Model shops want a kit for an electric radio-controlled helicopter of the 450 class. A hobby distributor sells it to pilots who can hover and now want to loop, roll and fly upside down. They fly from grass, in dust and damp, at 0 to 40 °C, and they crash. They must be able to rebuild it at home with hand tools and change the pack without any. If the motor stops in the air, the pilot must still be able to steer it down.

The kit comes with bought electrics in the class's usual sizes, and spare blades from any shop must fit.

The maker does its own machining, presswork, moulding and assembly. It has suppliers for castings, composites, woodwork, sheet forming, printed parts, springs, heat treatment and finishing.

| Item | Target or limit |
|---|---|
| Volume | 5,000 kits a year |
| Flying mass with pack | at most 900 g |
| Length, nose to rear of tail rotor's disc | at most 800 mm |
| Tail above ground | at least 25 mm |
| Motor | 11.1 V, 370 W, 3,500 rpm/V; 28 mm diameter, 30 mm long; 3.17 mm shaft; two M3 holes 19 mm apart |
| Pack | 105 x 34 x 24 mm, 184 g |
| Servos | 0.08 N m rated, 0.15 N m peak; body 23 x 12 mm, screws 28 mm apart |
| Main rotor | 2,800 rpm; 1.05 N m peak |
| Main blades | 325 mm long, root 4.5 mm thick, M3 bolt |
| Pull per blade at 3,000 rpm | main 470 N, tail 145 N |
| Collective pitch | at least 10° each way |
| Balance point | within 10 mm of main shaft |
| Hard landing | ten times its weight |
| Factory cost without electrics | at most €90 |

# The design

**What the flying asks for**

The blades' pull is the largest load: 470 N on each side of the head, against a weight of about 8 N. Next come the tail blades' 145 N, the drive's 1.05 N m and the landing. Upside-down flight needs blade pitch that goes negative as far as positive. Landing with a dead motor needs a rotor that runs on freely and keeps turning the tail.

**Keeping the head steady**

A three-axis electronic stabiliser would allow a simpler head, but the €90 has to cover the mechanics and the stabiliser would add to the kit's price. A flybar does the job with wire, two paddles and moulded levers, so only the tail needs a gyro. The flybar rocks on a seesaw in a window of the hub. Two mixing levers on the seesaw add its tilt to the swashplate's movement, and a sliding washout passes the swashplate's tilt to the paddles.

One servo per function would need a mechanical mixer under the swashplate. Three servos at 120° need only straight rods, and the transmitter does the mixing.

**A frame in two widths**

Plates 19 mm apart all the way down would not take the 28 mm motor. Plates 34 mm apart all the way up would put the front servos' link balls 25.7 mm from the centre, while the swashplate's balls lie at 18.6 mm, so the left rod would lean about 12°. The upper plates are therefore 19 mm apart, which puts the horn balls at 18.2 mm and stands both rods upright. The lower plates are 34 mm apart and hold the motor.

All four plates are 1.2 mm aluminium 5052. At 10,000 a year of each shape, a progressive die beats cutting them singly. The same blank serves left and right.

**Gearing and freewheel**

Unloaded, the motor turns at 3,500 x 11.1 = 38,850 rpm. A 13-tooth pinion on a 150-tooth gear gives 11.54 to 1, or 3,367 rpm at the rotor; 2,800 rpm is 83% of that. Taking the same 83% as efficiency, 370 W leaves 307 W, and 307 / 293 rad/s = 1.05 N m. The tooth force is 1.05 / 0.0375 = 28 N over 4.5 mm of acetal. The motor mount slides 0.5 mm each way to set the mesh.

A roller clutch in the main gear runs on a hardened sleeve bolted to the 5 mm shaft. The tail's gear sits on that sleeve, beyond the clutch, so the rotor drives the tail when the motor stops. At the shaft's surface each shear plane of the M2 cross bolt carries 1,050 / 5 = 210 N, about 100 MPa on the thread's stress area.

**Driving the tail**

The tail disc should lie wholly behind the main disc, out of a drooping blade's reach, which needs 353 + 77 = 430 mm between the shafts. The tail shaft sits at 430.5 mm, and the 800 mm limit still leaves room for the nose.

A drive shaft in the boom would turn at 2,800 x 4.24 = 11,900 rpm. A 5 mm aluminium tube with a 0.5 mm wall, held at its ends over 391 mm, whirls near 5,000 rpm. It would need bearings inside the boom and two bevel pairs. A toothed belt with a quarter turn needs neither.

To hold the nose against peak torque the tail must push 1.05 / 0.43 = 2.4 N. In the 12 x 0.5 mm boom, 333 mm behind its clamp, that gives 16 MPa.

Each tail blade pulls 145 N. The small ball bearing in its grip would carry that along its axis, well over its catalogue figure, and if it failed the blade would fly off. A thrust bearing outside it therefore takes the pull to the hub. At the tail's 12,720 rpm the grip adds about 25 N, the blade's bolt and nut 23 N, the bearings' own parts 10 N, and the blade's place 2 mm further out 7 N, so the bearing carries 210 N. Six 1 mm balls at about 60 N each make 360 N at rest, which the supplier's rating has to confirm. A lock nut on the hub's M2 stud holds the bearing, with 210 / 2.07 mm² = 101 MPa in the thread. This makes the grips 2 mm longer, which the boom and belt still allow.

**Holding 470 N**

One 4 mm steel shaft passes through both grips, so the two pulls cancel in it and the hub's rubber dampers carry none. At its tapped ends the shaft sees 470 / 7.6 mm² = 62 MPa, and the M2.5 end screws 139 MPa. A thrust bearing in each grip lets the blade change pitch under load.

The grip's bore runs on through its fork, so the M3 blade bolt bears on only 2.6 mm of each cheek: 470 / (2 x 2.6 x 3) = 30 MPa. The grips are moulded in glass-filled nylon, since milled aluminium would spend the cost target. If damp nylon can't hold that pull at 40 °C, the cheeks must be thicker.

Cost also picks spruce blades over carbon. Wood can't take a bolt directly, so each root has a brass bush and two bonded aluminium plates of about 520 mm² each, with 0.45 MPa in the glue. A brass strip in the nose brings the balance point forward.

**What the servos have to move**

At 17° of pitch a spinning blade tries to flatten with about 0.03 N m (chordwise inertia 1.3 x 10⁻⁶ kg m² x 293² x sin 17° x cos 17°). Through the 11.5 mm pitch arm and the 19 to 8.5 mm lever, two blades at that angle would ask about 2.4 N of the swashplate, before air loads. One servo gives 80 / 12.5 = 6.4 N at its rating.

Five millimetres of swashplate travel gives 5 / 19 x 8.5 / 11.5 = 0.19 rad, or about 11° of collective. Upwards, the slant of the pitch links makes it 6 mm.

The tail servo is worse off. With the pushrod's ball 8 mm out on the horn, full tail pitch would take an estimated 95 N mm, over its rated 80. The ball therefore sits 5.75 mm out, which gives 95 x 5.75 / 8 = 68 N mm but cuts the tail's pitch from 28° to 20° each way.

**Balance and landing gear**

The pack lies on a sloping tray with its centre 104 mm ahead of the shaft, where it balances 184 x 104 / 430 = 44.5 g at the tail. The controller also sits in the nose.

The boom's axis is 111.5 mm up and the fin reaches 83 mm below it, which leaves 28.5 mm. Two sprung arches carry tube skids on rubber sleeves. At ten times the weight of 800 g the rear pair, nearer the balance point, takes 78.5 x 87 / 132 = 52 N. Each rear leg then sees 26 N on a 24 mm lever, or 45 MPa beside the screw hole. Unfilled nylon gives before it cracks, but when damp it yields at about 45 MPa, and sooner at 40 °C, so the arches must be thicker at their screws.

**How the rest is made**

- Levers, bearing blocks, clamps and tail case are moulded, with about 1° of draft and side cores for cross holes. Filled nylon goes where stiffness counts, acetal for most parts that run or snap.
- Hub, swashplate rings, the main shaft's collars and posts are turned and milled from aluminium.
- Main, counter- and tail shafts are hardened stainless steel, ground to size, against damp grass.
- The canopy is blown in one piece from PETG and carries a formed windscreen.
- Motor, pinion, servos, gyro, receiver, controller, pack, belt, shielded ball bearings, open thrust bearings and screws are bought.

**Wiring, building and mending**

The front servos' leads pass the main gear outside the plates, and the rear ones run down behind it. The throttle lead is tied outside the left lower plate, which screens it from the motor's spinning bell.

The upper frame is built on its left plate. The belt is drawn through the boom and laid on its front pulley before the right plate closes the frame. The gears slide in from the side and the shaft drops through them. Lower plates, motor, landing gear, head and tail follow. Pulling the boom back in its clamp tensions the belt. The canopy's two rubber grommets pull off their posts, and a strap frees the pack.

**Check against the brief**

The pull tests of the main and tail grips hold up the release, because a blade could fly off.

- Volume: met in the choice of process; dies and moulds suit 5,000 kits.
- Mass: met. The design mass is 745 g; a sum of the parts points nearer 800 g, still under 900 g.
- Length: met, 707 mm against 800. Tail above ground: met, 28.5 mm against 25.
- Motor, pack and blade fits: met. The mount's holes are 19 mm apart, the tray and strap are drawn round the 105 x 34 x 24 mm pack, and the grips have a 4.5 mm slot and an M3 bolt. Servo fit: the screws match, but the plates' 23 x 12 mm windows leave a full-size body no clearance and must be opened slightly.
- Servo torque: met on the tail servo's rating at full pitch, 68 N mm by estimate against 80. The short horn costs over a quarter of the tail's pitch range, so a flight must show that the tail still holds the nose. The swashplate servos are to be tested under air loads.
- Rotor speed: the ratio leaves room for a 17% drop under load. Whether that is enough has to be worked out from the motor's and pack's resistance. Peak torque: gear teeth to be tested.
- Main blade pull: to be tested. The steel shaft and end screws have ample margin in tension, but the nylon shoulder behind each grip's bearing sees 34 MPa. The thrust bearing's rating has yet to be compared with 470 N plus the grip's own pull.
- Tail blade pull: to be tested, with 210 N on the thrust bearing. The thrust bearing's 360 N is an estimate, and the parts list, which asks for only 145 N, must ask for 210 N. The nylon shoulder behind each grip's ball bearing sees 200 / 9.4 mm² = 21 MPa. The blade's bolt bears harder, on cheeks of 1.8 and 1 mm: 175 / (2.8 x 2) = 31 MPa. If they fail the pull test, they need more thickness.
- Collective: met, about 11° each way, if the transmitter limits the swashplate to 6 mm up and 5 mm down. Beyond that the head binds. With both sticks at their ends the links stop the flybar at 10 to 14° of tilt, before its own 20° stop. That stays open: the links need more room, or the transmitter a limit on both sticks together.
- Balance: within about 5 mm by estimate, to be tested.
- Hard landing: not shown, to be tested once the arches are thickened.
- Dust, damp and temperature: to be tested. The feathering shaft and clutch sleeve are not stainless and need oil. The thrust bearings in the main and tail grips are open and not stainless either, and need grease.
- Steering with the motor stopped: the freewheel provides for it, to be tested in flight. Pack change by hand: met.
- Home repair: met. The pulleys are held by bonded flanges, which can't be renewed at home, so the spares are sold ready mounted on their shafts, the front one with its gear, block and bearings. Glued paddles couldn't be changed without the flybar, so a nut locks each one, and the flybar weights sit further in to make room. The longer thread and the nut's grip on the paddle's pitch have to be tested.
- Cost: not costed, which has to be done before release. The flybar, moulded grips, spruce blades and stamped plates serve it.

design.py (build123d, millimetres) builds the pieces and their assembly, and ends with product, the parts list, where each made piece names the folder of its shop programs. Its other words: bodies: what moves as one, the first standing still; joins: how the copies of a body hold; joints: a tree, each at 0 in the pose drawn; stops: copies that meet at the end of a range; loops: pins that close a linkage; couples: gears, screws, belts and cables; cables: drawn only; order: each copy with the way it comes from, and how far; show: about six seconds of the product at work; bends: pressed aside as the other moves; yearly: how many are made in a year; spec: the ratings, loads, sizes and flows of such a product; drives: what moves each axis; balances: it walks, flies, swims or balances. Part 1 of 4:

FILE: design.py
"""450-class electric helicopter with flybar head and belt-driven tail. x forward, y to the left, z up, main shaft on the z axis."""
import functools
import math
from bisect import bisect
from itertools import accumulate

from build123d import *


DRAFT = 1
PILOT, CLEAR = 1.6, 2.2                     # for 2 mm thread-forming screws; past M2
PITCH = {1.4: 0.3, 2: 0.4, 2.5: 0.45, 3: 0.5}
PRESS_PLASTIC = 0.08
PLAY, MOULDED_PLAY = 0.05, 0.15             # of machined and glued fits; of a moulded hole in which something runs
SEAT = 0.01                                 # by which a bearing is larger than its hole; shoulders and flanges locate it

AZIMUTH, TEETER, TAIL_AZIMUTH, TAIL_FOLD = 4, 14, 32, -95

# Frame: (x, z) of holes and corners; a third number is a corner's radius
PLATE = 1.2
UPPER_Y, LOWER_Y = 9.5, 17                  # inner faces of the plates
FRAME_Z, TOP_Z, WINDOW_Z = 44, 142, 101.6
BLOCK_H, BLOCK_SCREW_X, BLOCK_SCREW_Z, BLOCK_TAB_Z = 8, 8, 3.5, 6
LOW_BLOCK_Z, TOP_BLOCK_Z = 101.5, 141.5     # open faces of the bearing blocks
COUNTER_BLOCK_Z, COUNTER_BLOCK_H, COUNTER_SCREWS = 100.5, 7, (-8, 5.5)
TAB = (4, 2)
BOOM_Z, CLAMP_X, CLAMP_L, CLAMP_H = 111.5, -68, 29, 24
CLAMP_POSTS = [(x, z) for x in (-3, -26) for z in (8.5, -8.5)]
CLAMP_PAD = (-15, 16, 8)                    # x, length, height
GUIDE_AT, CANOPY_POST_AT, FRONT_POST_AT = (-33.5, 130.5), (-14, 136), (33.5, 137)
GUIDE_FOOT, GUIDE_KEYS, GUIDE_KEY = [(-27.5, 135), (-41, 133)], (-29.8, -38.3), (3, 1)       # two keys under its foot: their x; length and depth of their notches
TRAY_AT, TRAY_SLOPE, TRAY_SCREWS, TRAY_UNDER, TRAY_TOP = (51, 104.5), 28, (0, 14), 3, 5
TRAY_TIP, RIB_Y, RIB_T, RIB_Z = 50, 7, 1.6, (-2, 0)         # RIB_Z: the ribs' lower edge at the screws, and over the strap
TIER_POSTS = [(33, 104.5), (-34.5, 87), (-56.5, 87), (CLAMP_X - 3, BOOM_Z - 8.5)]
CLAMP_POST_L = 2 * UPPER_Y - 0.6            # short of the plates, so that their screws squeeze the boom
POST_D, SPACER_D, SPACER_L, POST_THREAD = 3.5, 4.5, LOWER_Y - UPPER_Y - PLATE, 6.5
SPIGOT_HOLE, SPIGOT_D, SPIGOT_L = 3.2, 3.1, 0.55            # cross posts and spacers stand in the upper plates on spigots
CANOPY_POST_L, CANOPY_NECK, CANOPY_HEAD_D = 24.5, (18.6, 22.6), 3.4
BASE_SCREWS, BASE_SCREW_Z, BASE_TABS, BASE_FLOOR = (71, 9.5, -58), 46.5, (36.5, -15.5), 1.6
STRUT_X, STRUT_SCREW_Y, LUG = (62, -45.5), 21, (8, 4.5)
foot_z = lambda x: GUIDE_FOOT[0][1] + (x - GUIDE_FOOT[0][0]) * (GUIDE_FOOT[1][1] - GUIDE_FOOT[0][1]) / (GUIDE_FOOT[1][0] - GUIDE_FOOT[0][0])
GUIDE_NOTCHES = [(x, foot_z(x) - down * GUIDE_KEY[1], 0.4) for key in GUIDE_KEYS for side, down in ((1, 0), (1, 1), (-1, 1), (-1, 0)) for x in [key + side * GUIDE_KEY[0] / 2]]
UPPER_OUTLINE = [(-11, TOP_Z, 3), (-18, 137.5, 10), (*GUIDE_FOOT[0], 0), *GUIDE_NOTCHES, (*GUIDE_FOOT[1], 0), (-68, 123.5, 5), (-97, 123.5, 2), (-97, 99.5, 2),
                 (-74, 99.5, 15), (-59, 83.5, 3), (-31, 83.5, 2), (-31, 90, 2), (-40, 90, 2), (-40, WINDOW_Z, 2), (41, WINDOW_Z, 2), (41, 89.5, 2), (62, 89.5, 2),
                 (67.5, 98.8, 2), (46.5, 110, 3), (46.5, 135, 3), (35, 140.5, 5), (13.5, 140.5, 1), (12, TOP_Z, 1)]
LOWER_OUTLINE = [(74.5, FRAME_Z, 2), (74.5, 49, 3), (61.5, 86, 10), (50, 104, 6), (45, 107.5, 4), (29.5, 107.5, 2.5), (29.5, WINDOW_Z, 2.5), (41, WINDOW_Z, 2), (41, 89.5, 2),
    (21, 89.5, 2), (15, 51, 4),
                 (-14, 51, 6), (-31, 90, 2), (-40, 90, 3), (-69, 106.5, 4), (-74.5, 106.5, 2.5), (-74.5, 101, 3), (-60.5, 86.5, 20), (-49.5, 59, 8), (-61.5, 48.5, 3),
                     (-61.5, FRAME_Z, 2),
                 *[(x + side * (LUG[0] / 2 + 0.15), z, 0.6) for x in STRUT_X[::-1]
                     for side, z in ((-1, FRAME_Z), (-1, FRAME_Z + LUG[1] + 0.2), (1, FRAME_Z + LUG[1] + 0.2), (1, FRAME_Z))]]
SILL_Z, LOUVRE, LOUVRE_STEP = 51.5, [(-35, 79.5), (-53.5, 90), (-51, 84), (-32.5, 73.5)], (4.5, -11.5)
LOWER_WINDOWS = [[(55, 80, 5), (29, 80, 5), (25, SILL_Z, 2), (63, SILL_Z, 2)], [(-22.5, 52, 1), (-26, 57, 2), (-45.5, 67.5, 1), (-40, 52, 1.5)],
                 *[[(x + k * LOUVRE_STEP[0], z + k * LOUVRE_STEP[1], 1) for x, z in LOUVRE] for k in range(2)]]
TIE_SLOT, TIE_SLOTS, TRAY_SLOT = (3.2, 1.8), [(x, z - k * 5.5) for x, z in ((-60, 109), (8.5, 124)) for k in range(2)], ((60.5, 94), (59, 97), 1.8)

# Landing gear
STRUT_W, STRUT_T, STRUT_KNEE, STRUT_SWEEP = 9, 3.5, 33, 0.25
SLEEVE_BORE, SLEEVE_D, SLEEVE_L = 4.6, 10, 6                # it stands on the rubber sleeves, with the sockets clear of the floor
SKID_D, SKID_WALL, SKID_Y, SKID_Z = 5, 0.5, 45, SLEEVE_D / 2
SOCKET, SOCKET_D, SKID_SCREW_X, SKID_SCREW_Z = (-6, 12), 8.4, 9, SKID_D / 2 + 4
SKID_REAR, SKID_RUN, SKID_BEND_R, SKID_BEND, SKID_TIP = -64, 154, 20, 28, 12

# Main drive
MODULE, MAIN_TEETH, PINION_TEETH, SHIFT = 0.5, 150, 13, 0.25
TAIL_MODULE, TAIL_TEETH, COUNTER_TEETH = 0.6, 106, 25
MOTOR_X, COUNTER_X = MODULE * (MAIN_TEETH + PINION_TEETH) / 2, -TAIL_MODULE * (TAIL_TEETH + COUNTER_TEETH) / 2
SHAFT_D, SHAFT_L, SHAFT_Z = 5, 116, 79
GEAR_BOLT_Z, HUB_BOLT_Z = 81.4, 190.5
CLUTCH, CLUTCH_Z, RING_H = (6, 10, 12), 83.8, 1.5       # drawn-cup roller clutch HF0612-R
CLUTCH_KNURL = (18, 0.8, 0.2)               # count, width and depth of the grooves in its cup, which ribs in the gear's bore fill
MAIN_RIM, TAIL_RIM = (90.5, 95), (95.6, 99)
SLEEVE_HEAD_Z, SLEEVE_HEAD_D, SLEEVE_FLATS = 98.5, 9, 7
COLLAR_D, LOCK_COLLAR_D, COLLAR_H = 11, 10, 4.7
MOUNT, MOUNT_Z, MOUNT_FLOOR, MOUNT_CHANNEL, MOUNT_SCREW_X = (40, 2 * LOWER_Y, 5), 83.5, 2.5, 26, 16.5
MESH_TRAVEL = 0.5                           # the mount slides so far each way on its screws, to set the mesh from outside
MOUNT_SLOTS = [(0, 14, 11), (9.5, 6, 3.2), (-9.5, 6, 3.2)]           # y, length, width; M3 holes of a 28 mm motor, 19 apart
MOTOR_D, MOTOR_L, MOTOR_SHAFT, MOTOR_FLAT, VENT_D = 28, 30, 3.17, 1.3, 29
PINION_Z, PINION_L, PINION_HUB, PINION_HUB_D, PINION_SCREW_Z = 84.2, 11.3, 5.6, 8, 2.8
SMALL_SHAFT, SMALL_FLAT = 3, 1.1            # the flat's distance from the axis
COUNTER_SHAFT_L = BOOM_Z + 4 - TAIL_RIM[0]

# Tail drive: MXL belt, 2.032 pitch
BELT_PITCH, BELT_TEETH, BELT_W, BELT_T, PULLEY_TEETH = 2.032, 397, 3, 0.55, 12
PULLEY_R = PULLEY_TEETH * BELT_PITCH / math.tau - 0.254
PULLEY_W, PULLEY_L, FLANGE_D, FLANGE_T, BOSS_D = 3.6, 8, 9.6, 0.8, 4.4
GROOVE_W, GROOVE_H, GROOVE_FLANK = 0.84, 0.69, 20           # MXL groove to ISO 5294: width at its floor, depth, angle of a flank
TAIL_X = COUNTER_X - (BELT_TEETH - PULLEY_TEETH) * BELT_PITCH / 2
BOOM_D, BOOM_WALL, BOOM_L, BOOM_X, BOOM_SLOT, BOOM_HOLE = 12, 0.5, 347, -71, 12, 8
KEY_W = 3
IDLER_D, IDLER_W = 8, PULLEY_W - 0.4
IDLER_Z = PULLEY_R + BELT_T + IDLER_D / 2 + 0.15
CASE_L, CASE_Y, CASE_BEARING_Y, FIN_Y, FIN_T = 36.5, 8, 7, 9, 1.5
FIN_SCREWS, CASE_SCREWS = [(31, 9.5), (31, -9.5)], [(-10.6, 4), (7, -9.6)]       # from the tail shaft
TAIL_SHAFT_Y = (10.5, -42)

# Links: 4.75 balls on M2 screws
BALL_D, BALL_SEAT, BALL_TOP = 4.75, 3.3, 1.6
BALL_SCREW_L, FORMING_BALL_SCREW_L, BALL_BOSS = 8, 9, 4.7       # into metal; into plastic, and the depth of that hole
EYE_D, EYE_T, END_L, ROD_D, ROD_THREAD = 7.2, 2, 11, 1.4, 6.5
EYE_LIP, PUSHROD_D = 0.8, 2                 # EYE_LIP: where the socket's lead-in begins, from its middle
ROD_LENGTHS = {"Long rod": 36, "Middle rod": 30, "Short rod": 21, "Cage link rod": 14, "Tail pushrod": 281}
WIRE = {ROD_D: 1.2, PUSHROD_D: 1.8}         # a rod's wire has the pitch diameter of the threads that are rolled on it
PIVOT_W, PIVOT_FLANGE, PIVOT_D, PIVOT_BOSS = 2.5, 0.6, 5, 7.5       # flanged bearing MF52
PIN_D, RELIEF, STUD_END = 1.5, 0.8, -6.4
LINK_SCREW, LINK_PILOT, FORK_W = 1.4, 1.15, 6

# Servos: 9 g class, 23 x 12 window, screws 28 apart
SERVO_WINDOW, SERVO_OFFSET, SERVO_HOLES, SERVO_LUG = (23, 12), 5.5, 28, 2
HORN_Z, HORN_R, TAIL_HORN_R, SERVO_RANGE = (10.8, 12.4), 12.5, 5.75, 45
SERVO_AT = {"right": (23, 113.5), "left": (23, 128), "rear": (-35, 120.5), "tail": (-120.5, 91.75)}

# Swashplate and washout
SWASH_Z, OUTER_R, INNER_R = 161, 21.5, 12
SWASH_BEARING, SWASH_BEARING_Z = (17, 23, 4), -8.5      # 6703
SWASH_D, SWASH_FOOT, SWASH_TOP, SWASH_ARM_W, SWASH_ARM_Z = 26, -9.5, 2.5, 4.6, -6.5
SWASH_BALL_D, LINER_D, LINER_H = 9, 10.4, 2.8           # the liner lies inside the tips of the four ball screws
LINER_LIP, SWASH_SKIRT, SKIRT_MOUTH = 0.5, 6.5, 1.5     # the lip over the liner; the radius under it, which opens at the foot to tilt past the shaft's collar
GUIDE_PIN_D, GUIDE_PIN_L, GUIDE_X, GUIDE_TOP = 2, 11, (-24.5, -27), 180       # GUIDE_X: its faces at the top
WASHOUT_PIVOT, WASHOUT_IN, WASHOUT_OUT, WASHOUT_DROP = (4, 5.6), 11.5, 20.5, 16
WASHOUT_BALL_SEAT, ARM_T, BUSH_D, PHASE_PIN_R, PHASE_PIN_L = -1.7, 2.2, 6.2, 4.1, 16
WASHOUT_THROAT = [(EYE_D / 2, EYE_D / 2), (EYE_D / 2, -1.5, 1), (WASHOUT_DROP / 2, -2.6)]       # cut from each link, over its eye
WASHOUT_HOLLOW_AT, WASHOUT_HOLLOW_R, WASHOUT_HOLLOW = 8, 10, 0.7                                # in each arm's outer face

# Rotor head
HUB_Z, FLYBAR_Z, BLADE_Z, HUB_TOP = 185, 203, 218, 223.5
HUB_Y, HUB_X, HUB_STEM, HUB_WAIST, HUB_CHEEK, HUB_SHOULDER = 5, 10, 11, 14, 3.9, 212.5
SEESAW_L, SEESAW_W, SEESAW_H, TEETER_RANGE = 38, 7, 6, 20
HUB_WINDOW = round(SEESAW_H / math.cos(math.radians(TEETER_RANGE)) + 2 * HUB_Y * math.tan(math.radians(TEETER_RANGE)), 1)
MIXER_AT, MIXER_LONG, MIXER_SHORT, MIXER_BALL_SEAT = (7, 8.6, 2.7), 19, 8.5, 2.2
INSERT_D, INSERT_L = 3.2, 2.5               # brass inserts for the seesaw's pivot screws
PITCH_ARM, PITCH_LINK = 11.5, 16
CAGE_R, CAGE_Y, CAGE_T, CAGE_BOSS = 16.5, 21.5, 2.5, (8.2, 7)
CAGE_COLLAR, FLYBAR_FLAT = (6, 5), 0.8      # a brass collar in each arm, whose set screw bears on a flat of the flybar
CAGE_SCREW_Y = CAGE_BOSS[1] - CAGE_COLLAR[1] / 2
FLYBAR_D, FLYBAR_HOLE, FLYBAR_L, FLYBAR_THREAD = 1.98, 2.05, 220, 20         # ground to slide through bearings of 2 bore; M2 is cut on its ends
WEIGHT_D, WEIGHT_L, WEIGHT_Y, PADDLE_Y, PADDLE_L, PADDLE_CHORD = 8, 8, 90, 93, 49, 34         # WEIGHT_Y: its outer face, which leaves room for the paddle's nut
FEATHER_D, FEATHER_L, DAMPER = 4, 51, (6.5, 4)
GRIP_BEARING, GRIP_BEARING_X, THRUST_X, THRUST_H = (4, 8, 3), (11, 18.5), 22, 3.5
BLADE_BOLT_X, BLADE_ROOT, BLADE_L, BLADE_CHORD, BLADE_T, BLADE_NOSE = 37, 9, 325, 32, 4.5, 9.5
ROOT_PLATE_T, ROOT_PLATE_X, ROOT_HOLE, BOLT_HOLE = 0.6, 28, 4, 3.1          # a plate in each face of the root, and a bush through all three
ROOT_PLATE = [(0.3 - BLADE_ROOT, -6.5, 5.5), (ROOT_PLATE_X, -6.5, 1.5), (ROOT_PLATE_X, 11, 1.5), (16.5, 11, 6), (8, 6.5, 10), (0.3 - BLADE_ROOT, 6.5, 5.5)]
NOSE_WEIGHT, NOSE_WEIGHT_AT = (200, 3, 1.5), (205, -5.6)    # a brass strip let into the underside, which balances the blade at a third of its chord
BLADE_PLAN = [(-BLADE_ROOT, -7, 6), (4, -BLADE_NOSE, 10), (BLADE_L - BLADE_ROOT, -BLADE_NOSE, 7), (BLADE_L - BLADE_ROOT - 3, BLADE_CHORD - BLADE_NOSE, 2),
    (36, BLADE_CHORD - BLADE_NOSE, 12), (8, 7, 12), (-BLADE_ROOT, 7, 6)]
GRIP_BOLT_Z, GRIP_BOSS_Z, BLADE_BOLT = 6.8, 8.2, (20, 12.5)       # seats of head and nut; the bolt's length and its plain shank
BUTTON_D, BUTTON_H, BUTTON_SEAT = 16, 7, 4.9

# Tail rotor and its control
TAIL_HUB_Y, TAIL_HUB_D, SLIDER_Y, YOKE_Y, TAIL_ARM = -37.5, 9, -19.5, -26, 9
CRANK_X, CRANK_LONG, CRANK_Z, SLIDER_BALL_R = 18, 24, -10, 8.2
SLIDER_BEARING, SLIDER_RING_D = (5, 8, 2.5), 10.8           # two flanged MF85 back to back
SLIDER_BUSH, YOKE_SEAT_D = (3.9, -9), 4.5                   # the bush's ends, as far apart as its travel allows; its knurled seat passes through the bearings
TAIL_BEARING, TAIL_THROAT = (2, 6, 3), (6.2, 6.5)           # 692, one in each grip, and the way in to its seat
FOLD_STOPS = {"blade": (-91, 106), "tail blade": (-110, 96)}         # where a blade, swung on its bolt, meets its grip
TAIL_SPINDLE, TAIL_BOLT_X, TAIL_TIP, TAIL_ROOT_T, TAIL_CHORD, TAIL_GRIP_Y, TAIL_NUT_Y = 7, 21, 77, 3, 19, 5, 4.2
TAIL_THRUST_X, TAIL_THRUST_H, TAIL_STUD, TAIL_STUD_D = 10.3, 3, 15.8, 1.98          # a thrust bearing outside each 692, and the hub's stud, whose lock nut holds it
STAB_X, STAB_Z, STAB_CLAMP_W, STAB_SCREW_Y, BRACE_SEAT = -262, 8.5, 8, 8.8, (7, -10)
ROD_GUIDE_X, BRACE_D, BRACE_EYE_T, BRACE_SOCKET = (-191, -335), 3, 3, (5, 15)
ROD_GUIDE_R, ROD_GUIDE_EYE = 16.7, 2.4      # the pushrod lies so far from the boom's axis at both guides
PINCH_Z, PINCH_Y, LEG_Y, SLIT = -10, -4.6, 2.5, 0.15
FIN_OUTLINE = [(43, 6, 3), (15, 41, 14), (-9, 43, 2), (3, 13, 4), (8, 8, 3), (8, -8, 3), (1, -13, 4), (-20, -83, 2), (-8, -83, 3), (43, -9, 3)]
FIN_WINDOWS = [[(30, 14.5, 1.5), (13, 36, 8), (-2, 37.5, 1.5), (7.5, 14.5, 2)], [(31, -15, 1.5), (6, -15, 1.5), (2.5, -27, 1.5), (23, -27, 1.5)],
    [(20.5, -30.5, 1.5), (1.5, -30.5, 1.5), (-3.5, -49, 1.5), (7.5, -49, 1.5)]]
STAB_OUTLINE = [(15, 0, 20), (-1, 45, 8), (-25, 48, 3), (-9, 0, 10), (-25, -48, 3), (-1, -45, 8)]
STAB_WINDOW = [(5, 14, 2), (-4.5, 40, 4), (-17.5, 42, 1.5), (-8.5, 14, 2)]

BATTERY, GYRO, RECEIVER, CONTROLLER = (105, 34, 24), (27, 27, 18), (38, 22, 11), (42, 24, 9)
GYRO_X, RECEIVER_X, CONTROLLER_X, TAPE_T = -83, -20, 101, 1
STRAP_X, STRAP_W, PAD = 37, 12, (40, 28)
TIE_W, TIE_T, PILLAR_TIE = 2.2, 0.8, (22.8, 70, 10)           # PILLAR_TIE: x, z, width of what it goes round
PLUG, PLUG_PITCH, PLUG_DEPTH, PLUG_PIN, LEAD_D = (14, 2.5, 7.8), 2.54, 6, 0.7, 1.1

# Canopy: rows of x, half width, bottom, top, fullness (above, below), height of the widest line
CANOPY_ROWS = [(-32, 32, 42, 156, (5, 3.4), 92), (-10, 33, 40, 155, (5, 3.4), 92), (15, 36.5, 38, 153, (4.6, 3.4), 92), (40, 37, 37, 151, (3.4, 3.4), 91),
    (65, 35.5, 37, 147, (2.8, 3.4), 89), (95, 32, 37, 140, (2.5, 3.4), 85),
               (125, 29, 39, 131, (2.4, 3.2), 80), (150, 25, 43, 118, (2.3, 3), 76), (170, 20, 48, 104, (2.2, 2.6), 72), (186, 14, 54, 88, (2.1, 2.3), 69),
                   (196, 7.5, 60, 76, 2, 67), (200, 2.5, 64, 69.5, 2, 66.5)]
CANOPY_WALL, SCREEN_WALL, GLUE = 0.7, 0.5, 0.1
CANOPY_EDGE = [(46, 165, 0), (35, 143.5, 5), (-23, 143, 6), (-23, 130, 7), (6, 119, 14), (55, 45, 5), (74, 45, 5), (78, 25, 0)]       # its open end, seen from the side
SCREEN_EDGE, SCREEN_LAP = [(56, 163, 0), (80, 127, 50), (134, 104, 90), (190, 99, 0)], 4
GROMMET_HOLE, NOSE_Y, CLIP_X = 6, 14.5, (102, 107, 113)     # the clip in the canopy's floor slides on the bottom plate's nose: its mouth, throat and end
CLIP_RAMPS = (3, 2)                         # how far its mouth opens below and above the plate

X, Y, Z = Vector(1, 0, 0), Vector(0, 1, 0), Vector(0, 0, 1)
SIDE, FRONT = Plane.XZ, Plane.YZ
CUT = Mode.SUBTRACT


# Sketches and features that many pieces share
def outline(corners):
    """A sketch through corners (u, v) or (u, v, radius)."""
    if sum(a[0] * b[1] - a[1] * b[0] for a, b in zip(corners, corners[1:] + corners[:1])) < 0:
        corners = corners[::-1]
    points, turns = [Vector(*c[:2]) for c in corners], []
    for k, (point, corner) in enumerate(zip(points, corners)):
        radius = corner[2] if len(corner) > 2 else 0
        back, on = (points[k - 1] - point).normalized(), (points[(k + 1) % len(points)] - point).normalized()
        half = math.radians(back.get_angle(on) / 2)
        reach = radius / math.tan(half)
        turns.append([point + back * reach, point + (back + on).normalized() * (radius / math.sin(half) - radius), point + on * reach] if radius else [point])
    with BuildSketch() as sketch:
        with BuildLine():
            for turn, following in zip(turns, turns[1:] + turns[:1]):
                if len(turn) > 1:
                    ThreePointArc(*turn)
                if (following[0] - turn[-1]).length > 1e-6:
                    Line(turn[-1], following[0])
        make_face()
    return sketch.sketch


def oblong(u, v, length, width, radius=0):
    return [(u + a * length / 2, v + b * width / 2, radius) for a, b in ((-1, -1), (1, -1), (1, 1), (-1, 1))]


def eyes(*circles):
    """A sketch of circles (u, v, d), each joined to the next by its tangents."""
    with BuildSketch() as sketch:
        for u, v, d in circles:
            with Locations((u, v)):
                Circle(d / 2)
        for (u0, v0, d0), (u1, v1, d1) in zip(circles, circles[1:]):
            way, open_ = math.atan2(v1 - v0, u1 - u0), math.acos((d0 - d1) / 2 / math.hypot(u1 - u0, v1 - v0))
            touch = lambda u, v, d, side: (u + d / 2 * math.cos(way + side * open_), v + d / 2 * math.sin(way + side * open_))
            Polygon(touch(u0, v0, d0, -1), touch(u1, v1, d1, -1), touch(u1, v1, d1, 1), touch(u0, v0, d0, 1), align=None)
    return sketch.sketch


def flatted(d, flat, both=False):
    """A circle with a flat on +x, or on both sides."""
    with BuildSketch() as sketch:
        Circle(d / 2)
        with Locations(*[(side * (flat + d / 2), 0) for side in ((1, -1) if both else (1,))]):
            Rectangle(d, d, mode=CUT)
    return sketch.sketch


def prism(sketch, low, high, plane=Plane.XY, mode=Mode.ADD):
    extrude(plane.offset(low) * sketch, amount=high - low, dir=plane.z_dir, mode=mode)


def drafted(sketch, *heights, plane=Plane.XY, mode=Mode.ADD, draft=DRAFT):
    """Extrudes a sketch from its plane to each height, with draft."""
    for height in heights:
        with BuildPart() as half:
            extrude(sketch, amount=abs(height), taper=draft)
        add(plane * (half.part if height > 0 else half.part.mirror(Plane.XY)), mode=mode)


def boss(d, start, end, tip=None, mode=Mode.ADD):
    """A round or tapered feature from one point to another."""
    run, align = Vector(end) - Vector(start), (Align.CENTER, Align.CENTER, Align.MIN)
    with Locations(Plane(start, z_dir=run)):
        Cone(d / 2, tip / 2, run.length, align=align, mode=mode) if tip else Cylinder(d / 2, run.length, align=align, mode=mode)


def hole(d, start, end, tip=None):
    boss(d, start, end, tip, CUT)


def tapped(size, mouth, way, depth, spare=3):
    """A blind thread, and the core hole that goes spare pitches further."""
    floor = Vector(mouth) + way * depth
    hole(size, mouth, floor)
    hole(size - PITCH[size], floor, floor + way * spare * PITCH[size])


def turned(*corners, plane=Plane.XY, mode=Mode.ADD):
    """Revolves corners (r, z) about the plane's normal; (r, z, radius) is reached by an arc, anticlockwise if the radius is positive."""
    with BuildSketch(Plane(plane.origin, plane.x_dir, -plane.y_dir)) as sketch:
        with BuildLine():
            for a, b in zip(corners, corners[1:] + corners[:1]):
                RadiusArc(a[:2], b[:2], -b[2]) if len(b) > 2 else Line(a[:2], b[:2])
        make_face()
    revolve(sketch.sketch, Axis(plane.origin, plane.z_dir), mode=mode)


def tube(bore, d, low, high, edge=0.0):
    """A ring or shaft along z, its outer edges chamfered."""
    rim = [(d / 2 - edge, low), (d / 2, low + edge), (d / 2, high - edge), (d / 2 - edge, high)] if edge else [(d / 2, low), (d / 2, high)]
    turned((bore / 2, low), *rim, (bore / 2, high))


def lead_in(d, mouth, way, size=0.3):
    hole(d + 2 * size, mouth, Vector(mouth) + way * size, d)


def leg(hypotenuse, other):
    return math.sqrt(hypotenuse ** 2 - other ** 2)


def polar(r, degrees):
    return r * math.cos(math.radians(degrees)), r * math.sin(math.radians(degrees))


def involute(module, count, shift=0.0, backlash=0.08):
    """The outline of a spur gear of 20 degrees, with a tooth on +x."""
    pressure, pitch = math.radians(20), module * count / 2
    base, root, tip = pitch * math.cos(pressure), pitch - module * (1.25 - shift), pitch + module * (1 + shift)
    unrolled = lambda r: math.tan(a := math.acos(min(base / r, 1))) - a
    half = lambda r: math.degrees((module * (math.pi / 2 + 2 * shift * math.tan(pressure)) - backlash) / 2 / pitch + unrolled(pitch) - unrolled(r))
    edges = []
    for k in range(count):
        rise, fall = ([polar(r, 360 * k / count + side * half(r)) for r in (root, (root + tip) / 2, tip)[::-side]] for side in (-1, 1))
        edges += [Edge.make_three_point_arc(*rise), Edge.make_line(rise[2], fall[0]), Edge.make_three_point_arc(*fall),
            Edge.make_line(fall[2], polar(root, 360 * (k + 1) / count - half(root)))]
    return Face(Wire(edges))


def foil_height(s, thick, tail):
    """Half the thickness of a symmetric NACA section at the share s of its chord, with a blunt trailing edge."""
    return 5 * (thick - 0.3 * tail) * (0.2969 * math.sqrt(s) - 0.126 * s - 0.3516 * s ** 2 + 0.2843 * s ** 3 - 0.1036 * s ** 4) + s * tail / 2


def foil(nose, chord, thick, tail):
    """That section, its nose at u = -nose."""
    shares = [(1 - math.cos(math.pi * k / 12)) / 2 for k in range(13)]
    with BuildSketch() as sketch:
        with BuildLine():
            upper = [(chord * s - nose, foil_height(s, thick, tail)) for s in shares]
            Spline(upper[:0:-1] + [(u, -v) for u, v in upper])
            Line((chord - nose, tail / 2), (chord - nose, -tail / 2))
        make_face()
    return sketch.sketch


def ball_eye(u, v):
    """The socket that snaps over a link ball, with a lead-in on each side. It is sized to its ball with a link reamer."""
    r = (BALL_D + PLAY) / 2
    lip, mouth = leg(r, EYE_LIP), EYE_T / 2
    turned((0, -mouth), (r, -mouth), (lip, -EYE_LIP), (lip, EYE_LIP, r), (r, mouth), (0, mouth), plane=Plane((u, v, 0)), mode=CUT)


def section(x, half, z0, z1, n, mid):
    """The canopy's outline across x: two superelliptic arches that meet at the height mid."""
    edges = []
    for high, power in zip((z1 - mid, z0 - mid), n):
        turns = [k * math.pi / 400 for k in range(401)]
        fine = [Vector(x, half * math.copysign(abs(math.cos(t)) ** (2 / power), math.cos(t)), mid + high * (math.sin(t) ** (2 / power) if 0 < k < 400 else 0))
            for k, t in enumerate(turns)]
        run = [0, *accumulate((b - a).length for a, b in zip(fine, fine[1:]))]
        spots = [(bisect(run, s := run[-1] * k / 16) - 1, s) for k in range(1, 16)]
        points = [fine[0], *(fine[i] + (fine[i + 1] - fine[i]) * ((s - run[i]) / (run[i + 1] - run[i])) for i, s in spots), fine[-1]]
        edges.append(Edge.make_spline(points, [Z * math.copysign(run[-1] / 16, way * high) for way in (1, -1)], parameters=list(range(17)), scale=False))
    return Wire(edges)


def even(rows, count=24):
    """Rows at even steps, on curves that pass through the given ones and never overshoot them."""
    flat = [(*r[:4], *(r[4] if isinstance(r[4], tuple) else (r[4], r[4])), r[5]) for r in rows]
    steps = [math.hypot(b[0] - a[0], max(abs(v - u) for u, v in zip(a[1:4], b[1:4]))) for a, b in zip(flat, flat[1:])]
    rates = [[(v - u) / h for u, v in zip(a, b)] for a, b, h in zip(flat, flat[1:], steps)]
    slopes = [rates[0], *([2 * p * q / (p + q) if p * q > 0 else 0 for p, q in zip(a, b)] for a, b in zip(rates, rates[1:])), rates[-1]]
    out = []
    for i in range(count):
        s, k = i * sum(steps) / (count - 1), 0
        while k < len(steps) - 1 and s > steps[k]:
            s, k = s - steps[k], k + 1
        t, h = s / steps[k], steps[k]
        r = [(1 + 2 * t) * (1 - t) ** 2 * a + t * (1 - t) ** 2 * h * p + t * t * (3 - 2 * t) * b + t * t * (t - 1) * h * q
            for a, b, p, q in zip(flat[k], flat[k + 1], slopes[k], slopes[k + 1])]
        out.append((*r[:4], (r[4], r[5]), r[6]))
    return out


@functools.cache
def pod(inset=0.0):
    """The canopy's closed body, or that body less a wall."""
    rows, wires = even(CANOPY_ROWS), []
    for k, (x, half, z0, z1, n, mid) in enumerate(rows):
        a, b = rows[max(k - 1, 0)], rows[min(k + 1, len(rows) - 1)]
        wide, low, high = (math.atan2(abs(b[i] - a[i]), b[0] - a[0]) for i in (1, 2, 3))
        back = inset * math.sin(wide) if k else -inset
        across = lambda slope: (inset - back * math.sin(slope)) / math.cos(slope)
        wires.append(section(x - back, half - across(wide), z0 + across(low), z1 - across(high), n, mid))
    return Solid.make_loft(wires)


# Frame
def tray_point(along, above=0.0):
    (ax, az), (nx, nz) = polar(along, -TRAY_SLOPE), polar(above, 90 - TRAY_SLOPE)
    return TRAY_AT[0] + ax + nx, TRAY_AT[1] + az + nz


def tab_slot(x, z):
    return (x - (TAB[0] - TAB[1]) / 2, z), (x + (TAB[0] - TAB[1]) / 2, z), TAB[1] + 0.15


BLOCK_HOLES = [(side * BLOCK_SCREW_X, z) for z in (LOW_BLOCK_Z + BLOCK_SCREW_Z, TOP_BLOCK_Z - BLOCK_SCREW_Z)
    for side in (1, -1)] + [(COUNTER_X + x, COUNTER_BLOCK_Z + COUNTER_BLOCK_H / 2) for x in COUNTER_SCREWS]
TRAY_HOLES = [tray_point(s) for s in TRAY_SCREWS]
UPPER_POSTS = [FRONT_POST_AT] + [p for x, z in CLAMP_POSTS if (p := (CLAMP_X + x, BOOM_Z + z)) not in TIER_POSTS]
POSTS = {"Clamp post": [(CLAMP_X + x, BOOM_Z + z) for x, z in CLAMP_POSTS], "Cross post": [FRONT_POST_AT, *TIER_POSTS[:3]]}
SERVO_CENTRES = [(x + SERVO_OFFSET, z) for x, z in list(SERVO_AT.values())[:3]]
SPIGOT_HOLES = [FRONT_POST_AT, *TIER_POSTS]
UPPER_HOLES = [(x, z, SPIGOT_HOLE if (x, z) in SPIGOT_HOLES else CLEAR) for x, z in (*BLOCK_HOLES, *TRAY_HOLES, GUIDE_AT, CANOPY_POST_AT, *UPPER_POSTS, *TIER_POSTS,
    *[(x + side * SERVO_HOLES / 2, z) for x, z in SERVO_CENTRES for side in (1, -1)])]
UPPER_WINDOWS = [*[oblong(x, z, *SERVO_WINDOW, 0.6) for x, z in SERVO_CENTRES], oblong(CLAMP_X + CLAMP_PAD[0], BOOM_Z, *CLAMP_PAD[1:], 1.5),
    *[oblong(x, z, *TIE_SLOT, 0.5) for x, z in TIE_SLOTS]]
UPPER_SLOTS = [tab_slot(0, LOW_BLOCK_Z + BLOCK_TAB_Z), tab_slot(0, TOP_BLOCK_Z - BLOCK_TAB_Z), tab_slot(COUNTER_X + sum(COUNTER_SCREWS) / 2, COUNTER_BLOCK_Z + BLOCK_TAB_Z),
    TRAY_SLOT]
MOUNT_HOLES = [(MOTOR_X + side * MOUNT_SCREW_X, MOUNT_Z + MOUNT[2] / 2) for side in (1, -1)]
LOWER_HOLES = [(x, z, CLEAR) for x, z in (*TIER_POSTS, *[(x, BASE_SCREW_Z) for x in BASE_SCREWS])]
LOWER_CUTS = [tab_slot(x, BASE_SCREW_Z) for x in BASE_TABS] + [((x - MESH_TRAVEL, z), (x + MESH_TRAVEL, z), CLEAR) for x, z in MOUNT_HOLES]


def side_plate(corners, holes, windows, slots):
    with BuildPart() as plate:
        prism(outline(corners), 0, PLATE)
        with BuildSketch():
            for x, z, d in holes:
                with Locations((x, z)):
                    Circle(d / 2)
            add([outline(window) for window in windows] + [eyes((*a, w), (*b, w)) for a, b, w in slots])
        extrude(amount=PLATE, mode=CUT)
    return plate.part


def make_upper_plate():
    return side_plate(UPPER_OUTLINE, UPPER_HOLES, UPPER_WINDOWS, UPPER_SLOTS)


def make_lower_plate():
    return side_plate(LOWER_OUTLINE, LOWER_HOLES, LOWER_WINDOWS, LOWER_CUTS)


SPIGOT = [(SPIGOT_D / 2 - 0.1, SPIGOT_L), (SPIGOT_D / 2, SPIGOT_L - 0.1), (SPIGOT_D / 2, 0), (SPACER_D / 2 - 0.2, 0), (SPACER_D / 2, -0.2)]       # from its tip to its shoulder


def make_cross_post():
    half = [(0, UPPER_Y + SPIGOT_L), *[(r, UPPER_Y + z) for r, z in SPIGOT]]
    with BuildPart() as post:
        turned(*[(r, -z) for r, z in half], *half[::-1])
        for side in (1, -1):
            tapped(2, Z * side * (UPPER_Y + SPIGOT_L), Z * -side, POST_THREAD)
    return post.part


def make_clamp_post():
    with BuildPart() as post:
        tube(0, POST_D, -CLAMP_POST_L / 2, CLAMP_POST_L / 2, 0.2)
        for side in (1, -1):
            tapped(2, Z * side * CLAMP_POST_L / 2, Z * -side, POST_THREAD)
    return post.part


def make_frame_spacer():
    with BuildPart() as spacer:
        turned((CLEAR / 2, -SPIGOT_L), *[(r, -z) for r, z in SPIGOT], (SPACER_D / 2, SPACER_L - 0.2), (SPACER_D / 2 - 0.2, SPACER_L), (CLEAR / 2, SPACER_L))
    return spacer.part


def make_canopy_post():
    """The grommet rides over a shoulder of 30 degrees."""
    (low, high), head = CANOPY_NECK, CANOPY_HEAD_D / 2
    with BuildPart() as post:
        turned((0, 0), (1.8, 0), (2, 0.2), (2, low - 0.5), (1.5, low), (1.5, high), (head, high + (head - 1.5) / math.tan(math.radians(30))), (head, CANOPY_POST_L - 1),
            (1.1, CANOPY_POST_L), (0, CANOPY_POST_L))
        tapped(2, (0, 0, 0), Z, 6)
    return post.part


def block_body(x0, x1, height, tab_x):
    """What the bearing blocks share: a body between the upper plates, drafted from the height of its two tabs."""
    slope = math.tan(math.radians(DRAFT))
    ends = [(0, BLOCK_TAB_Z * slope), (BLOCK_TAB_Z, 0), (height, (height - BLOCK_TAB_Z) * slope)]
    prism(outline([(x1 - inset, z) for z, inset in ends] + [(x0 + inset, z) for z, inset in ends[::-1]]), -UPPER_Y, UPPER_Y, SIDE)
    a, b, _ = tab_slot(tab_x, BLOCK_TAB_Z)
    prism(eyes((*a, TAB[1]), (*b, TAB[1])), -UPPER_Y - 1, UPPER_Y + 1, SIDE)


def make_bearing_block():
    with BuildPart() as block:
        block_body(-11, 11, BLOCK_H, 0)
        hole(11 - SEAT, (0, 0, 0), (0, 0, 5))       # seat of a 685 bearing
        lead_in(11, (0, 0, 0), Z)
        hole(9.4, (0, 0, 5), (0, 0, BLOCK_H))
        for side in (1, -1):
            hole(PILOT, (side * BLOCK_SCREW_X, -UPPER_Y, BLOCK_SCREW_Z), (side * BLOCK_SCREW_X, UPPER_Y, BLOCK_SCREW_Z))
            for y in (7, -7):
                hole(2.4, (side * 4.4, y, BLOCK_H), (side * 4.4, y, 1.5), 2.2)          # coring
    return block.part


def make_countershaft_block():
    z = COUNTER_BLOCK_H / 2
    with BuildPart() as block:
        block_body(COUNTER_SCREWS[0] - 2.5, COUNTER_SCREWS[1] + 2.5, COUNTER_BLOCK_H, sum(COUNTER_SCREWS) / 2)
        for face, way in ((0, Z), (COUNTER_BLOCK_H, -Z)):
            hole(8 - SEAT, Z * face, Z * face + way * 3)        # seats of two MR83 bearings
            lead_in(8, Z * face, way)
        hole(6.8, (0, 0, 0), (0, 0, COUNTER_BLOCK_H))
        hole(PILOT, (COUNTER_SCREWS[0], -UPPER_Y, z), (COUNTER_SCREWS[0], UPPER_Y, z))
        for side in (1, -1):
            hole(PILOT, (COUNTER_SCREWS[1], side * UPPER_Y, z), (COUNTER_SCREWS[1], side * 3, z))
            drafted(outline(oblong(-1.3, side * 6.8, 8, 2.2, 0.8)), -5.5, plane=Plane.XY.offset(COUNTER_BLOCK_H), mode=CUT)
    return block.part


def make_boom_clamp():
    """One half, about the boom's axis; its key enters the boom's slot."""
    with BuildPart() as clamp:
        drafted(outline(oblong(-CLAMP_L / 2, 0, CLAMP_L, CLAMP_H, 1.5)), SLIT - UPPER_Y, plane=SIDE.offset(-SLIT), draft=0.6)
        prism(outline(oblong(CLAMP_PAD[0], 0, CLAMP_PAD[1] - 0.3, CLAMP_PAD[2] - 0.3, 1.5)), -UPPER_Y - 1, -UPPER_Y, SIDE)
        hole(BOOM_D, (0, 0, 0), (-CLAMP_L, 0, 0))
        lead_in(BOOM_D, (-CLAMP_L, 0, 0), X, 0.4)
        prism(eyes((-8, 0, KEY_W - 0.2), (-10, 0, KEY_W - 0.2)), -6.5, -5.3, SIDE)
        for x, z in CLAMP_POSTS:
            hole(POST_D + MOULDED_PLAY, (x, 0, z), (x, UPPER_Y, z), POST_D + 0.35)
        for side in (1, -1):
            drafted(outline(oblong(-CLAMP_L / 2, side * 8.4, 16, 3.4, 1)), 7, plane=SIDE.offset(-UPPER_Y), mode=CUT)        # coring
    return clamp.part


def make_swash_guide():
    """About its screw. Its foot lies on the plates' edges, keyed in their notches."""
    x0, z0 = GUIDE_AT
    (xa, za), (xb, zb) = [(x - x0, z - z0) for x, z in GUIDE_FOOT]
    front, back, top = GUIDE_X[0] - x0, GUIDE_X[1] - x0, GUIDE_TOP - z0
    keys = [(x - x0, foot_z(x) - z0 - down) for key in GUIDE_KEYS[::-1] for side, down in ((-1, 0.1), (-1, 0.8), (1, 0.8), (1, 0.1))
        for x in [key + side * (GUIDE_KEY[0] - 0.1) / 2]]
    with BuildPart() as guide:
        drafted(outline([(xa, za - 0.1), (xa, za + 1.8), (xb, zb + 1.8), (xb, zb - 0.1), *keys]), UPPER_Y + PLATE, -UPPER_Y - PLATE, plane=SIDE, draft=0.6)
        drafted(eyes((0, 0, 4.4), (0, 3, 3.6)), UPPER_Y, -UPPER_Y, plane=SIDE, draft=0.6)
        drafted(outline([(xa - 0.2, za + 1), (front, top, 1), (back, top, 1), (back - 1, top - 12), (xa - 6, za)]), 3.3, -3.3, plane=SIDE)
        prism(eyes((0, za + 5, GUIDE_PIN_D + 0.15), (0, top - 3.5, GUIDE_PIN_D + 0.15)), 0, front + 1, FRONT, CUT)
        for side in (1, -1):
            hole(PILOT, Y * side * UPPER_Y, Y * side * (UPPER_Y - 6))
    return guide.part


def make_battery_tray():
    """About its rear screw, x down the slope. Two ribs carry the pack out to the tip."""
    notch, (deep, shallow) = STRAP_W / 2 + 1, RIB_Z
    half = [(-3, 12, 2), (6, 16, 3), (STRAP_X - notch, 16, 0.6), (STRAP_X - notch, 14.5, 0.6), (STRAP_X + notch, 14.5, 0.6), (STRAP_X + notch, 16, 0.6), (TRAY_TIP, 16, 3)]
    with BuildPart() as ribs:
        for y in (RIB_Y, -RIB_Y):
            drafted(outline(oblong(TRAY_TIP / 2, y, TRAY_TIP, RIB_T)), deep - TRAY_UNDER, plane=Plane.XY.offset(TRAY_UNDER))
        prism(outline([(TRAY_SCREWS[1] + 2, deep), (STRAP_X - notch, shallow), (STRAP_X + notch, shallow), (TRAY_TIP, TRAY_UNDER - 1), (TRAY_TIP, deep)]), -16, 16, SIDE, CUT)
    with BuildPart() as tray:
        prism(outline(half + [(x, -y, r) for x, y, r in half[::-1]]), TRAY_UNDER, TRAY_TOP)
        add(ribs.part)
        for x in TRAY_SCREWS:
            prism(outline([(x - 2.2, TRAY_UNDER), (x + 2.2, TRAY_UNDER), (x + 2.1, -2.1, 2), (x - 2.1, -2.1, 2)]), -UPPER_Y, UPPER_Y, SIDE)
            hole(PILOT, (x, -UPPER_Y, 0), (x, UPPER_Y, 0))
        for x, length in ((7, 6), (25, 12), (41, 10)):
            prism(outline(oblong(x, 0, length, 9, 2)), 0, TRAY_TOP, mode=CUT)
    return tray.part


def make_bottom_plate():
    """Its underside on z = 0."""
    z, rail = BASE_SCREW_Z - FRAME_Z, 5
    front, rear = BASE_SCREWS[0] + 2.5, BASE_SCREWS[-1] - 2.5
    scallops = [(front + 5.5 * k, NOSE_Y, 6) if k % 2 else (front + 5.5 * k, LOWER_Y, 3) for k in range(1, 6)]
    half = [(rear, LOWER_Y), (front, LOWER_Y), *scallops, (120, NOSE_Y, 1.5), (106, 5, 8)]
    with BuildPart() as plate:
        prism(outline(half + [(c[0], -c[1], *c[2:]) for c in half[::-1]]), 0, BASE_FLOOR)
        for side in (1, -1):
            prism(outline([(side * y, h) for y, h in ((LOWER_Y, 0), (LOWER_Y, rail), (LOWER_Y - 1.4, rail), (LOWER_Y - 1.5, 0))]), rear, front, FRONT)
            for x in BASE_SCREWS:
                prism(outline([(x - 2.2, 1), (x + 2.2, 1), (x + 2.1, 4.7, 1.5), (x - 2.1, 4.7, 1.5)]), *sorted((-side * LOWER_Y, -side * (LOWER_Y - 7.5))), SIDE)
                hole(PILOT, (x, side * LOWER_Y, z), (x, side * (LOWER_Y - 6.5), z))
            for x in BASE_TABS:
                a, b, _ = tab_slot(x, z)
                prism(eyes((*a, TAB[1]), (*b, TAB[1])), *sorted((-side * LOWER_Y, -side * (LOWER_Y + 1))), SIDE)
            for x in STRUT_X:
                drafted(outline(oblong(x, side * 20, LUG[0], 7.4, 1)), z - LUG[1] + 4, -z, plane=Plane.XY.offset(z))
                hole(PILOT, (x, side * STRUT_SCREW_Y, 0), (x, side * STRUT_SCREW_Y, LUG[1]))
                for beside in (2.5, -2.5):
                    prism(outline(oblong(x + beside, side * 22, 1, 6)), z, LUG[1], mode=CUT)
            for (xa, ya), (xb, yb) in (((79, 7), (85, 6)), ((92, 5.5), (98, 7.5))):
                prism(eyes((xa, side * ya, 4.5), (xb, side * yb, 4.5)), 0, BASE_FLOOR, mode=CUT)
        hole(VENT_D, (MOTOR_X, 0, 0), (MOTOR_X, 0, BASE_FLOOR))
        for x, length in ((-2, 14), (-20, 14), (-36, 9)):
            prism(outline(oblong(x, 0, length, 16, 3)), 0, BASE_FLOOR, mode=CUT)
    return plate.part


def make_motor_mount():
    with BuildPart() as mount:
        prism(outline(oblong(0, 0, *MOUNT[:2], 0.5)), 0, MOUNT[2])
        prism(outline(oblong(0, 0, MOUNT_CHANNEL, MOUNT[1])), MOUNT_FLOOR, MOUNT[2], mode=CUT)
        for y, length, width in MOUNT_SLOTS:
            prism(eyes(((width - length) / 2, y, width), ((length - width) / 2, y, width)), 0, MOUNT_FLOOR, mode=CUT)
        for x in (MOUNT_SCREW_X, -MOUNT_SCREW_X):
            for side in (1, -1):
                tapped(2, (x, side * LOWER_Y, MOUNT[2] / 2), Y * -side, 6)
    return mount.part


# Landing gear
def strut_arch(thick, x):
    """The strut's outline on the leaning plane that passes x at its top."""
    drop, middle = FRAME_Z - SKID_Z, -STRUT_T / 2
    knee, foot = Vector(STRUT_KNEE, middle), Vector(SKID_Y, -drop)
    down = (foot - knee).normalized()
    out, reach = Vector(-down.Y, down.X), 12 * math.tan(math.radians(X.get_angle(down) / 2))
    mitre, sides = (out + Y).normalized(), []
    centre = knee - X * reach - Y * 12
    for gap in (thick / 2, -thick / 2):
        sides.append([knee - X * reach + Y * gap, centre + mitre * (12 + gap), knee + down * reach + out * gap, foot + out * gap])
    at = lambda p, side: Vector(x - STRUT_SWEEP * p.Y, side * p.X, p.Y)
    edges = [Edge.make_line(at(sides[0][3], side), at(sides[1][3], side)) for side in (1, -1)]
    for a, b, c, d in sides:
        edges += [Edge.make_line(at(a, 1), at(a, -1)), *(e for side in (1, -1)
            for e in (Edge.make_three_point_arc(at(a, side), at(b, side), at(c, side)), Edge.make_line(at(c, side), at(d, side))))]
    return Face(Wire(edges))


FOOT_X = STRUT_SWEEP * (FRAME_Z - SKID_Z)


def make_strut(drilled=True):
    """About the middle of its top face."""
    z, thin = SKID_Z - FRAME_Z, STRUT_T - STRUT_W * math.tan(math.radians(0.6))
    with BuildPart() as strut:
        loft([strut_arch(thin, -STRUT_W / 2), strut_arch(STRUT_T, 0), strut_arch(thin, STRUT_W / 2)], ruled=True)
        for side in (1, -1):
            y, screw = side * SKID_Y, FOOT_X + SKID_SCREW_X
            for end in SOCKET:
                boss(SOCKET_D, (FOOT_X, y, z), (FOOT_X + end, y, z), SOCKET_D - 0.3)
            drafted(outline([(y - 2.7, z + 2), (y + 2.7, z + 2), (y + 2.5, z + SKID_SCREW_Z, 1), (y - 2.5, z + SKID_SCREW_Z, 1)]), SOCKET[1] + 1, -1,
                plane=FRONT.offset(FOOT_X - 1.3), draft=0.6)
            for end in SOCKET:
                hole(SKID_D - 0.6, (FOOT_X, y, z), (FOOT_X + end, y, z), SKID_D - 0.3)
            hole(SKID_D + 0.7, (FOOT_X + SOCKET[1], y, z), (FOOT_X + SOCKET[1] - 0.6, y, z), SKID_D - 0.5)
            if drilled:
                hole(SKID_D + PLAY, (FOOT_X + SOCKET[0], y, z), (FOOT_X + SOCKET[1], y, z))
                hole(CLEAR, (0, side * STRUT_SCREW_Y, 0.5), (0, side * STRUT_SCREW_Y, -STRUT_T - 0.5))
                hole(2, (screw, y, z), (screw, y, z + SKID_SCREW_Z))
    return strut.part


SKID_END = Pos(SKID_RUN, 0, SKID_BEND_R) * Rot(0, -SKID_BEND, 0) * Pos(SKID_TIP, 0, -SKID_BEND_R)


def make_skid():
    with BuildPart() as skid:
        with BuildLine() as path:
            run = Line((0, 0, 0), (SKID_RUN, 0, 0))
            bend = TangentArc(run @ 1, (SKID_END * Pos(-SKID_TIP, 0, 0)).position, tangent=X)
            Line(bend @ 1, SKID_END.position)
        with BuildSketch(FRONT):
            Circle(SKID_D / 2)
            Circle(SKID_D / 2 - SKID_WALL, mode=CUT)
        sweep(path=path.line)
    return skid.part


def make_skid_cap():
    r = SKID_D / 2 - SKID_WALL - 0.03
    with BuildPart() as cap:
        turned((1, -4), (r - 0.3, -4), (r, -3.5), (r, 0), (SKID_D / 2, 0), (0, SKID_D / 2, SKID_D / 2), (0, 0.5), (0.9, 0.5))
    return cap.part


def make_skid_sleeve():
    with BuildPart() as sleeve:
        tube(SLEEVE_BORE, SLEEVE_D, 0, SLEEVE_L)
    return sleeve.part


# Main drive
def make_main_shaft():
    with BuildPart() as shaft:
        tube(0, SHAFT_D - 0.01, 0, SHAFT_L, 0.3)
        for z in (GEAR_BOLT_Z, HUB_BOLT_Z):
            hole(CLEAR, (0, -3, z - SHAFT_Z), (0, 3, z - SHAFT_Z))
    return shaft.part

def collar_body(bore, nose, d):
    """A collar on z = 0, with a nose there that bears on an inner ring only."""
    turned((bore / 2, 0), (nose / 2, 0), (nose / 2, 0.3), (d / 2 - 0.2, 0.3), (d / 2, 0.5), (d / 2, COLLAR_H - 0.6), (d / 2 - 0.6, COLLAR_H), (bore / 2, COLLAR_H))
    lead_in(bore, Z * COLLAR_H, -Z, 0.2)


def make_shaft_collar():
    with BuildPart() as collar:
        collar_body(SHAFT_D + 0.02, 6.6, COLLAR_D)
        hole(3, (0, 0, 2.5), (0, -COLLAR_D, 2.5))
    return collar.part


def make_lock_collar():
    """Its nose faces the clutch."""
    z = CLUTCH_Z - PLAY - GEAR_BOLT_Z
    with BuildPart() as collar:
        collar_body(CLUTCH[0] + 0.02, 8.6, LOCK_COLLAR_D)
        hole(CLEAR, (0, -LOCK_COLLAR_D, z), (0, LOCK_COLLAR_D, z))
    return collar.part


def make_clutch_sleeve():
    head, top = SLEEVE_HEAD_Z - SHAFT_Z, LOW_BLOCK_Z - SHAFT_Z
    r, bore = CLUTCH[0] / 2, SHAFT_D / 2 + 0.01
    with BuildPart() as sleeve:
        turned((bore, 0), (r - 0.2, 0), (r, 0.2), (r, head), (SLEEVE_HEAD_D / 2, head), (SLEEVE_HEAD_D / 2, top - 0.5), (3.3, top - 0.5), (3.3, top), (bore, top))
        lead_in(2 * bore, Z * top, -Z, 0.2)
        for side in (1, -1):
            prism(outline(oblong(side * (SLEEVE_FLATS / 2 + 1), 0, 2, SLEEVE_HEAD_D)), head, top, mode=CUT)
        hole(CLEAR, (0, -4, GEAR_BOLT_Z - SHAFT_Z), (0, 4, GEAR_BOLT_Z - SHAFT_Z))
    return sleeve.part


def make_spacer_ring():
    with BuildPart() as ring:
        tube(CLUTCH[0] + 0.1, 9.4, 0, RING_H, 0.2)
    return ring.part


def gear_wheel(module, count, shift, width, web, spokes, hub_d):
    """A toothed rim on z = 0, and a web between the heights web, opened between its spokes."""
    rim = module * (count / 2 - 1.25 + shift) - 2.2
    prism(involute(module, count, shift), 0, width)
    hole(2 * rim, (0, 0, 0), (0, 0, web[0]), 2 * rim - 0.2)
    if web[1] < width:
        hole(2 * rim, (0, 0, width), (0, 0, web[1]), 2 * rim - 0.2)
    near, far = hub_d / 2 + 3, rim - 1.5
    edge = lambda r: 180 / spokes - math.degrees(1.8 / r)
    window = outline([(*polar(near, edge(near)), 1), (*polar(far, edge(far)), 2), (far + 0.8, 0, 20), (*polar(far, -edge(far)), 2), (*polar(near, -edge(near)), 1)])
    with BuildSketch() as windows:
        with PolarLocations(0, spokes):
            add(window)
    prism(windows.sketch, 0, width, mode=CUT)


def clutch_knurl(play=0.0):
    count, width, deep = CLUTCH_KNURL
    with BuildSketch() as grooves:
        with PolarLocations(CLUTCH[1] / 2, count):
            Rectangle(2 * deep - play, width - play)
    return grooves.sketch


def make_main_gear():
    low, high = CLUTCH_Z - MAIN_RIM[0], CLUTCH_Z + CLUTCH[2] - MAIN_RIM[0]
    with BuildPart() as gear:
        gear_wheel(MODULE, MAIN_TEETH, -SHIFT, MAIN_RIM[1] - MAIN_RIM[0], (1, 3.5), 8, 15)
        turned((0, low), (7.2, low), (7.5, 2), (7.4, high), (0, high))
        hole(CLUTCH[1] - PRESS_PLASTIC, Z * low, Z * high)
        lead_in(CLUTCH[1] - PRESS_PLASTIC, Z * high, -Z)
        prism(clutch_knurl(0.02), low, high - 1)
    return gear.part


def make_tail_drive_gear():
    floor, head = CLUTCH_Z + CLUTCH[2] + RING_H - TAIL_RIM[0], SLEEVE_HEAD_Z - TAIL_RIM[0]
    width = TAIL_RIM[1] - TAIL_RIM[0]
    with BuildPart() as gear:
        gear_wheel(TAIL_MODULE, TAIL_TEETH, 0, width, (floor, width), 6, 13)
        boss(13, Z * width, Z * 5, 12.8)
        hole(CLUTCH[0] + 0.1, (0, 0, 0), Z * head)
        prism(flatted(SLEEVE_HEAD_D + 0.1, (SLEEVE_FLATS + 0.1) / 2, both=True), head, 5, mode=CUT)
    return gear.part


def make_counter_gear():
    """Moulded on the countershaft; a notch in the shaft keys it and holds it both ways."""
    top = COUNTER_BLOCK_Z - TAIL_RIM[0]
    with BuildPart() as gear:
        prism(involute(TAIL_MODULE, COUNTER_TEETH), 0, 4)
        boss(BOSS_D, Z * 4, Z * top)
        add(make_countershaft(), mode=CUT)
    return gear.part


COUNTER_FLATS = [(0.8, 3.8), (COUNTER_SHAFT_L - PULLEY_L, COUNTER_SHAFT_L)]
TAIL_SHAFT_L = TAIL_SHAFT_Y[0] - TAIL_SHAFT_Y[1]
TAIL_FLATS = [(0, TAIL_SHAFT_Y[0] + PULLEY_L / 2), (TAIL_SHAFT_L - TAIL_HUB_D + 2, TAIL_SHAFT_L - 2)]


def flatted_shaft(length, flats):
    with BuildPart() as shaft:
        tube(0, SMALL_SHAFT - 0.01, 0, length, 0.2)
        for low, high in flats:
            prism(outline(oblong(SMALL_FLAT + 1, 0, 2, SMALL_SHAFT)), low, high, mode=CUT)
    return shaft.part


def make_countershaft():
    return flatted_shaft(COUNTER_SHAFT_L, COUNTER_FLATS)


def make_tail_shaft():
    return flatted_shaft(TAIL_SHAFT_L, TAIL_FLATS)


def make_pulley():
    """Twelve MXL grooves. One flange is moulded on. Its bore is pressed on the shaft's flat."""
    w, end = PULLEY_W / 2, PULLEY_L / 2
    floor, mouth = PULLEY_R - GROOVE_H, GROOVE_W / 2 + GROOVE_H * math.tan(math.radians(GROOVE_FLANK))
    with BuildPart() as pulley:
        turned((0, -end), (BOSS_D / 2, -end), (BOSS_D / 2, -w - FLANGE_T), (FLANGE_D / 2, -w - FLANGE_T), (FLANGE_D / 2, -w - 0.1), (PULLEY_R, -w), (PULLEY_R, w), (0, w))
        with BuildSketch() as grooves:
            with PolarLocations(0, PULLEY_TEETH):
                Polygon((floor, GROOVE_W / 2), (floor, -GROOVE_W / 2), (PULLEY_R, -mouth), (PULLEY_R + 1, 0), (PULLEY_R, mouth), align=None)
        prism(grooves.sketch, -w, w, mode=CUT)
        prism(flatted(SMALL_SHAFT - PRESS_PLASTIC, SMALL_FLAT), -end, w, mode=CUT)
    return pulley.part


def make_pulley_flange():
    """Bonded to the shaft, it also keeps the pulley on. Its rim is thin, so that a new belt passes between it and the rear servo."""
    bore, top = (SMALL_SHAFT + 0.02) / 2, (PULLEY_L - PULLEY_W) / 2
    with BuildPart() as flange:
        turned((bore, 0), (FLANGE_D / 2 - 0.1, 0), (FLANGE_D / 2, 0.1), (FLANGE_D / 2, 0.35), (BOSS_D / 2, FLANGE_T), (BOSS_D / 2, top), (bore, top))
    return flange.part


def make_lever_spacer():
    with BuildPart() as spacer:
        top = MIXER_AT[0] - SEESAW_W / 2
        turned((1.05, 0), (2, 0), (2, top - 1), (1.5, top), (1.05, top))
    return spacer.part


def make_pulley_spacer():
    with BuildPart() as spacer:
        tube(SMALL_SHAFT + 0.05, BOSS_D, 0, CASE_BEARING_Y - PULLEY_L / 2, 0.1)
    return spacer.part


# Ball links
def make_link_ball():
    """About the ball's centre; it stands on z = -BALL_SEAT."""
    r = BALL_D / 2
    with BuildPart() as ball:
        turned((1.05, -BALL_SEAT), (1.8, -BALL_SEAT), (1.8, -3), (1.5, -2.6), (1.5, -leg(r, 1.5)), (leg(r, BALL_TOP), BALL_TOP, r), (1.05, BALL_TOP))
        lead_in(2.1, Z * BALL_TOP, -Z, 0.55)
    return ball.part
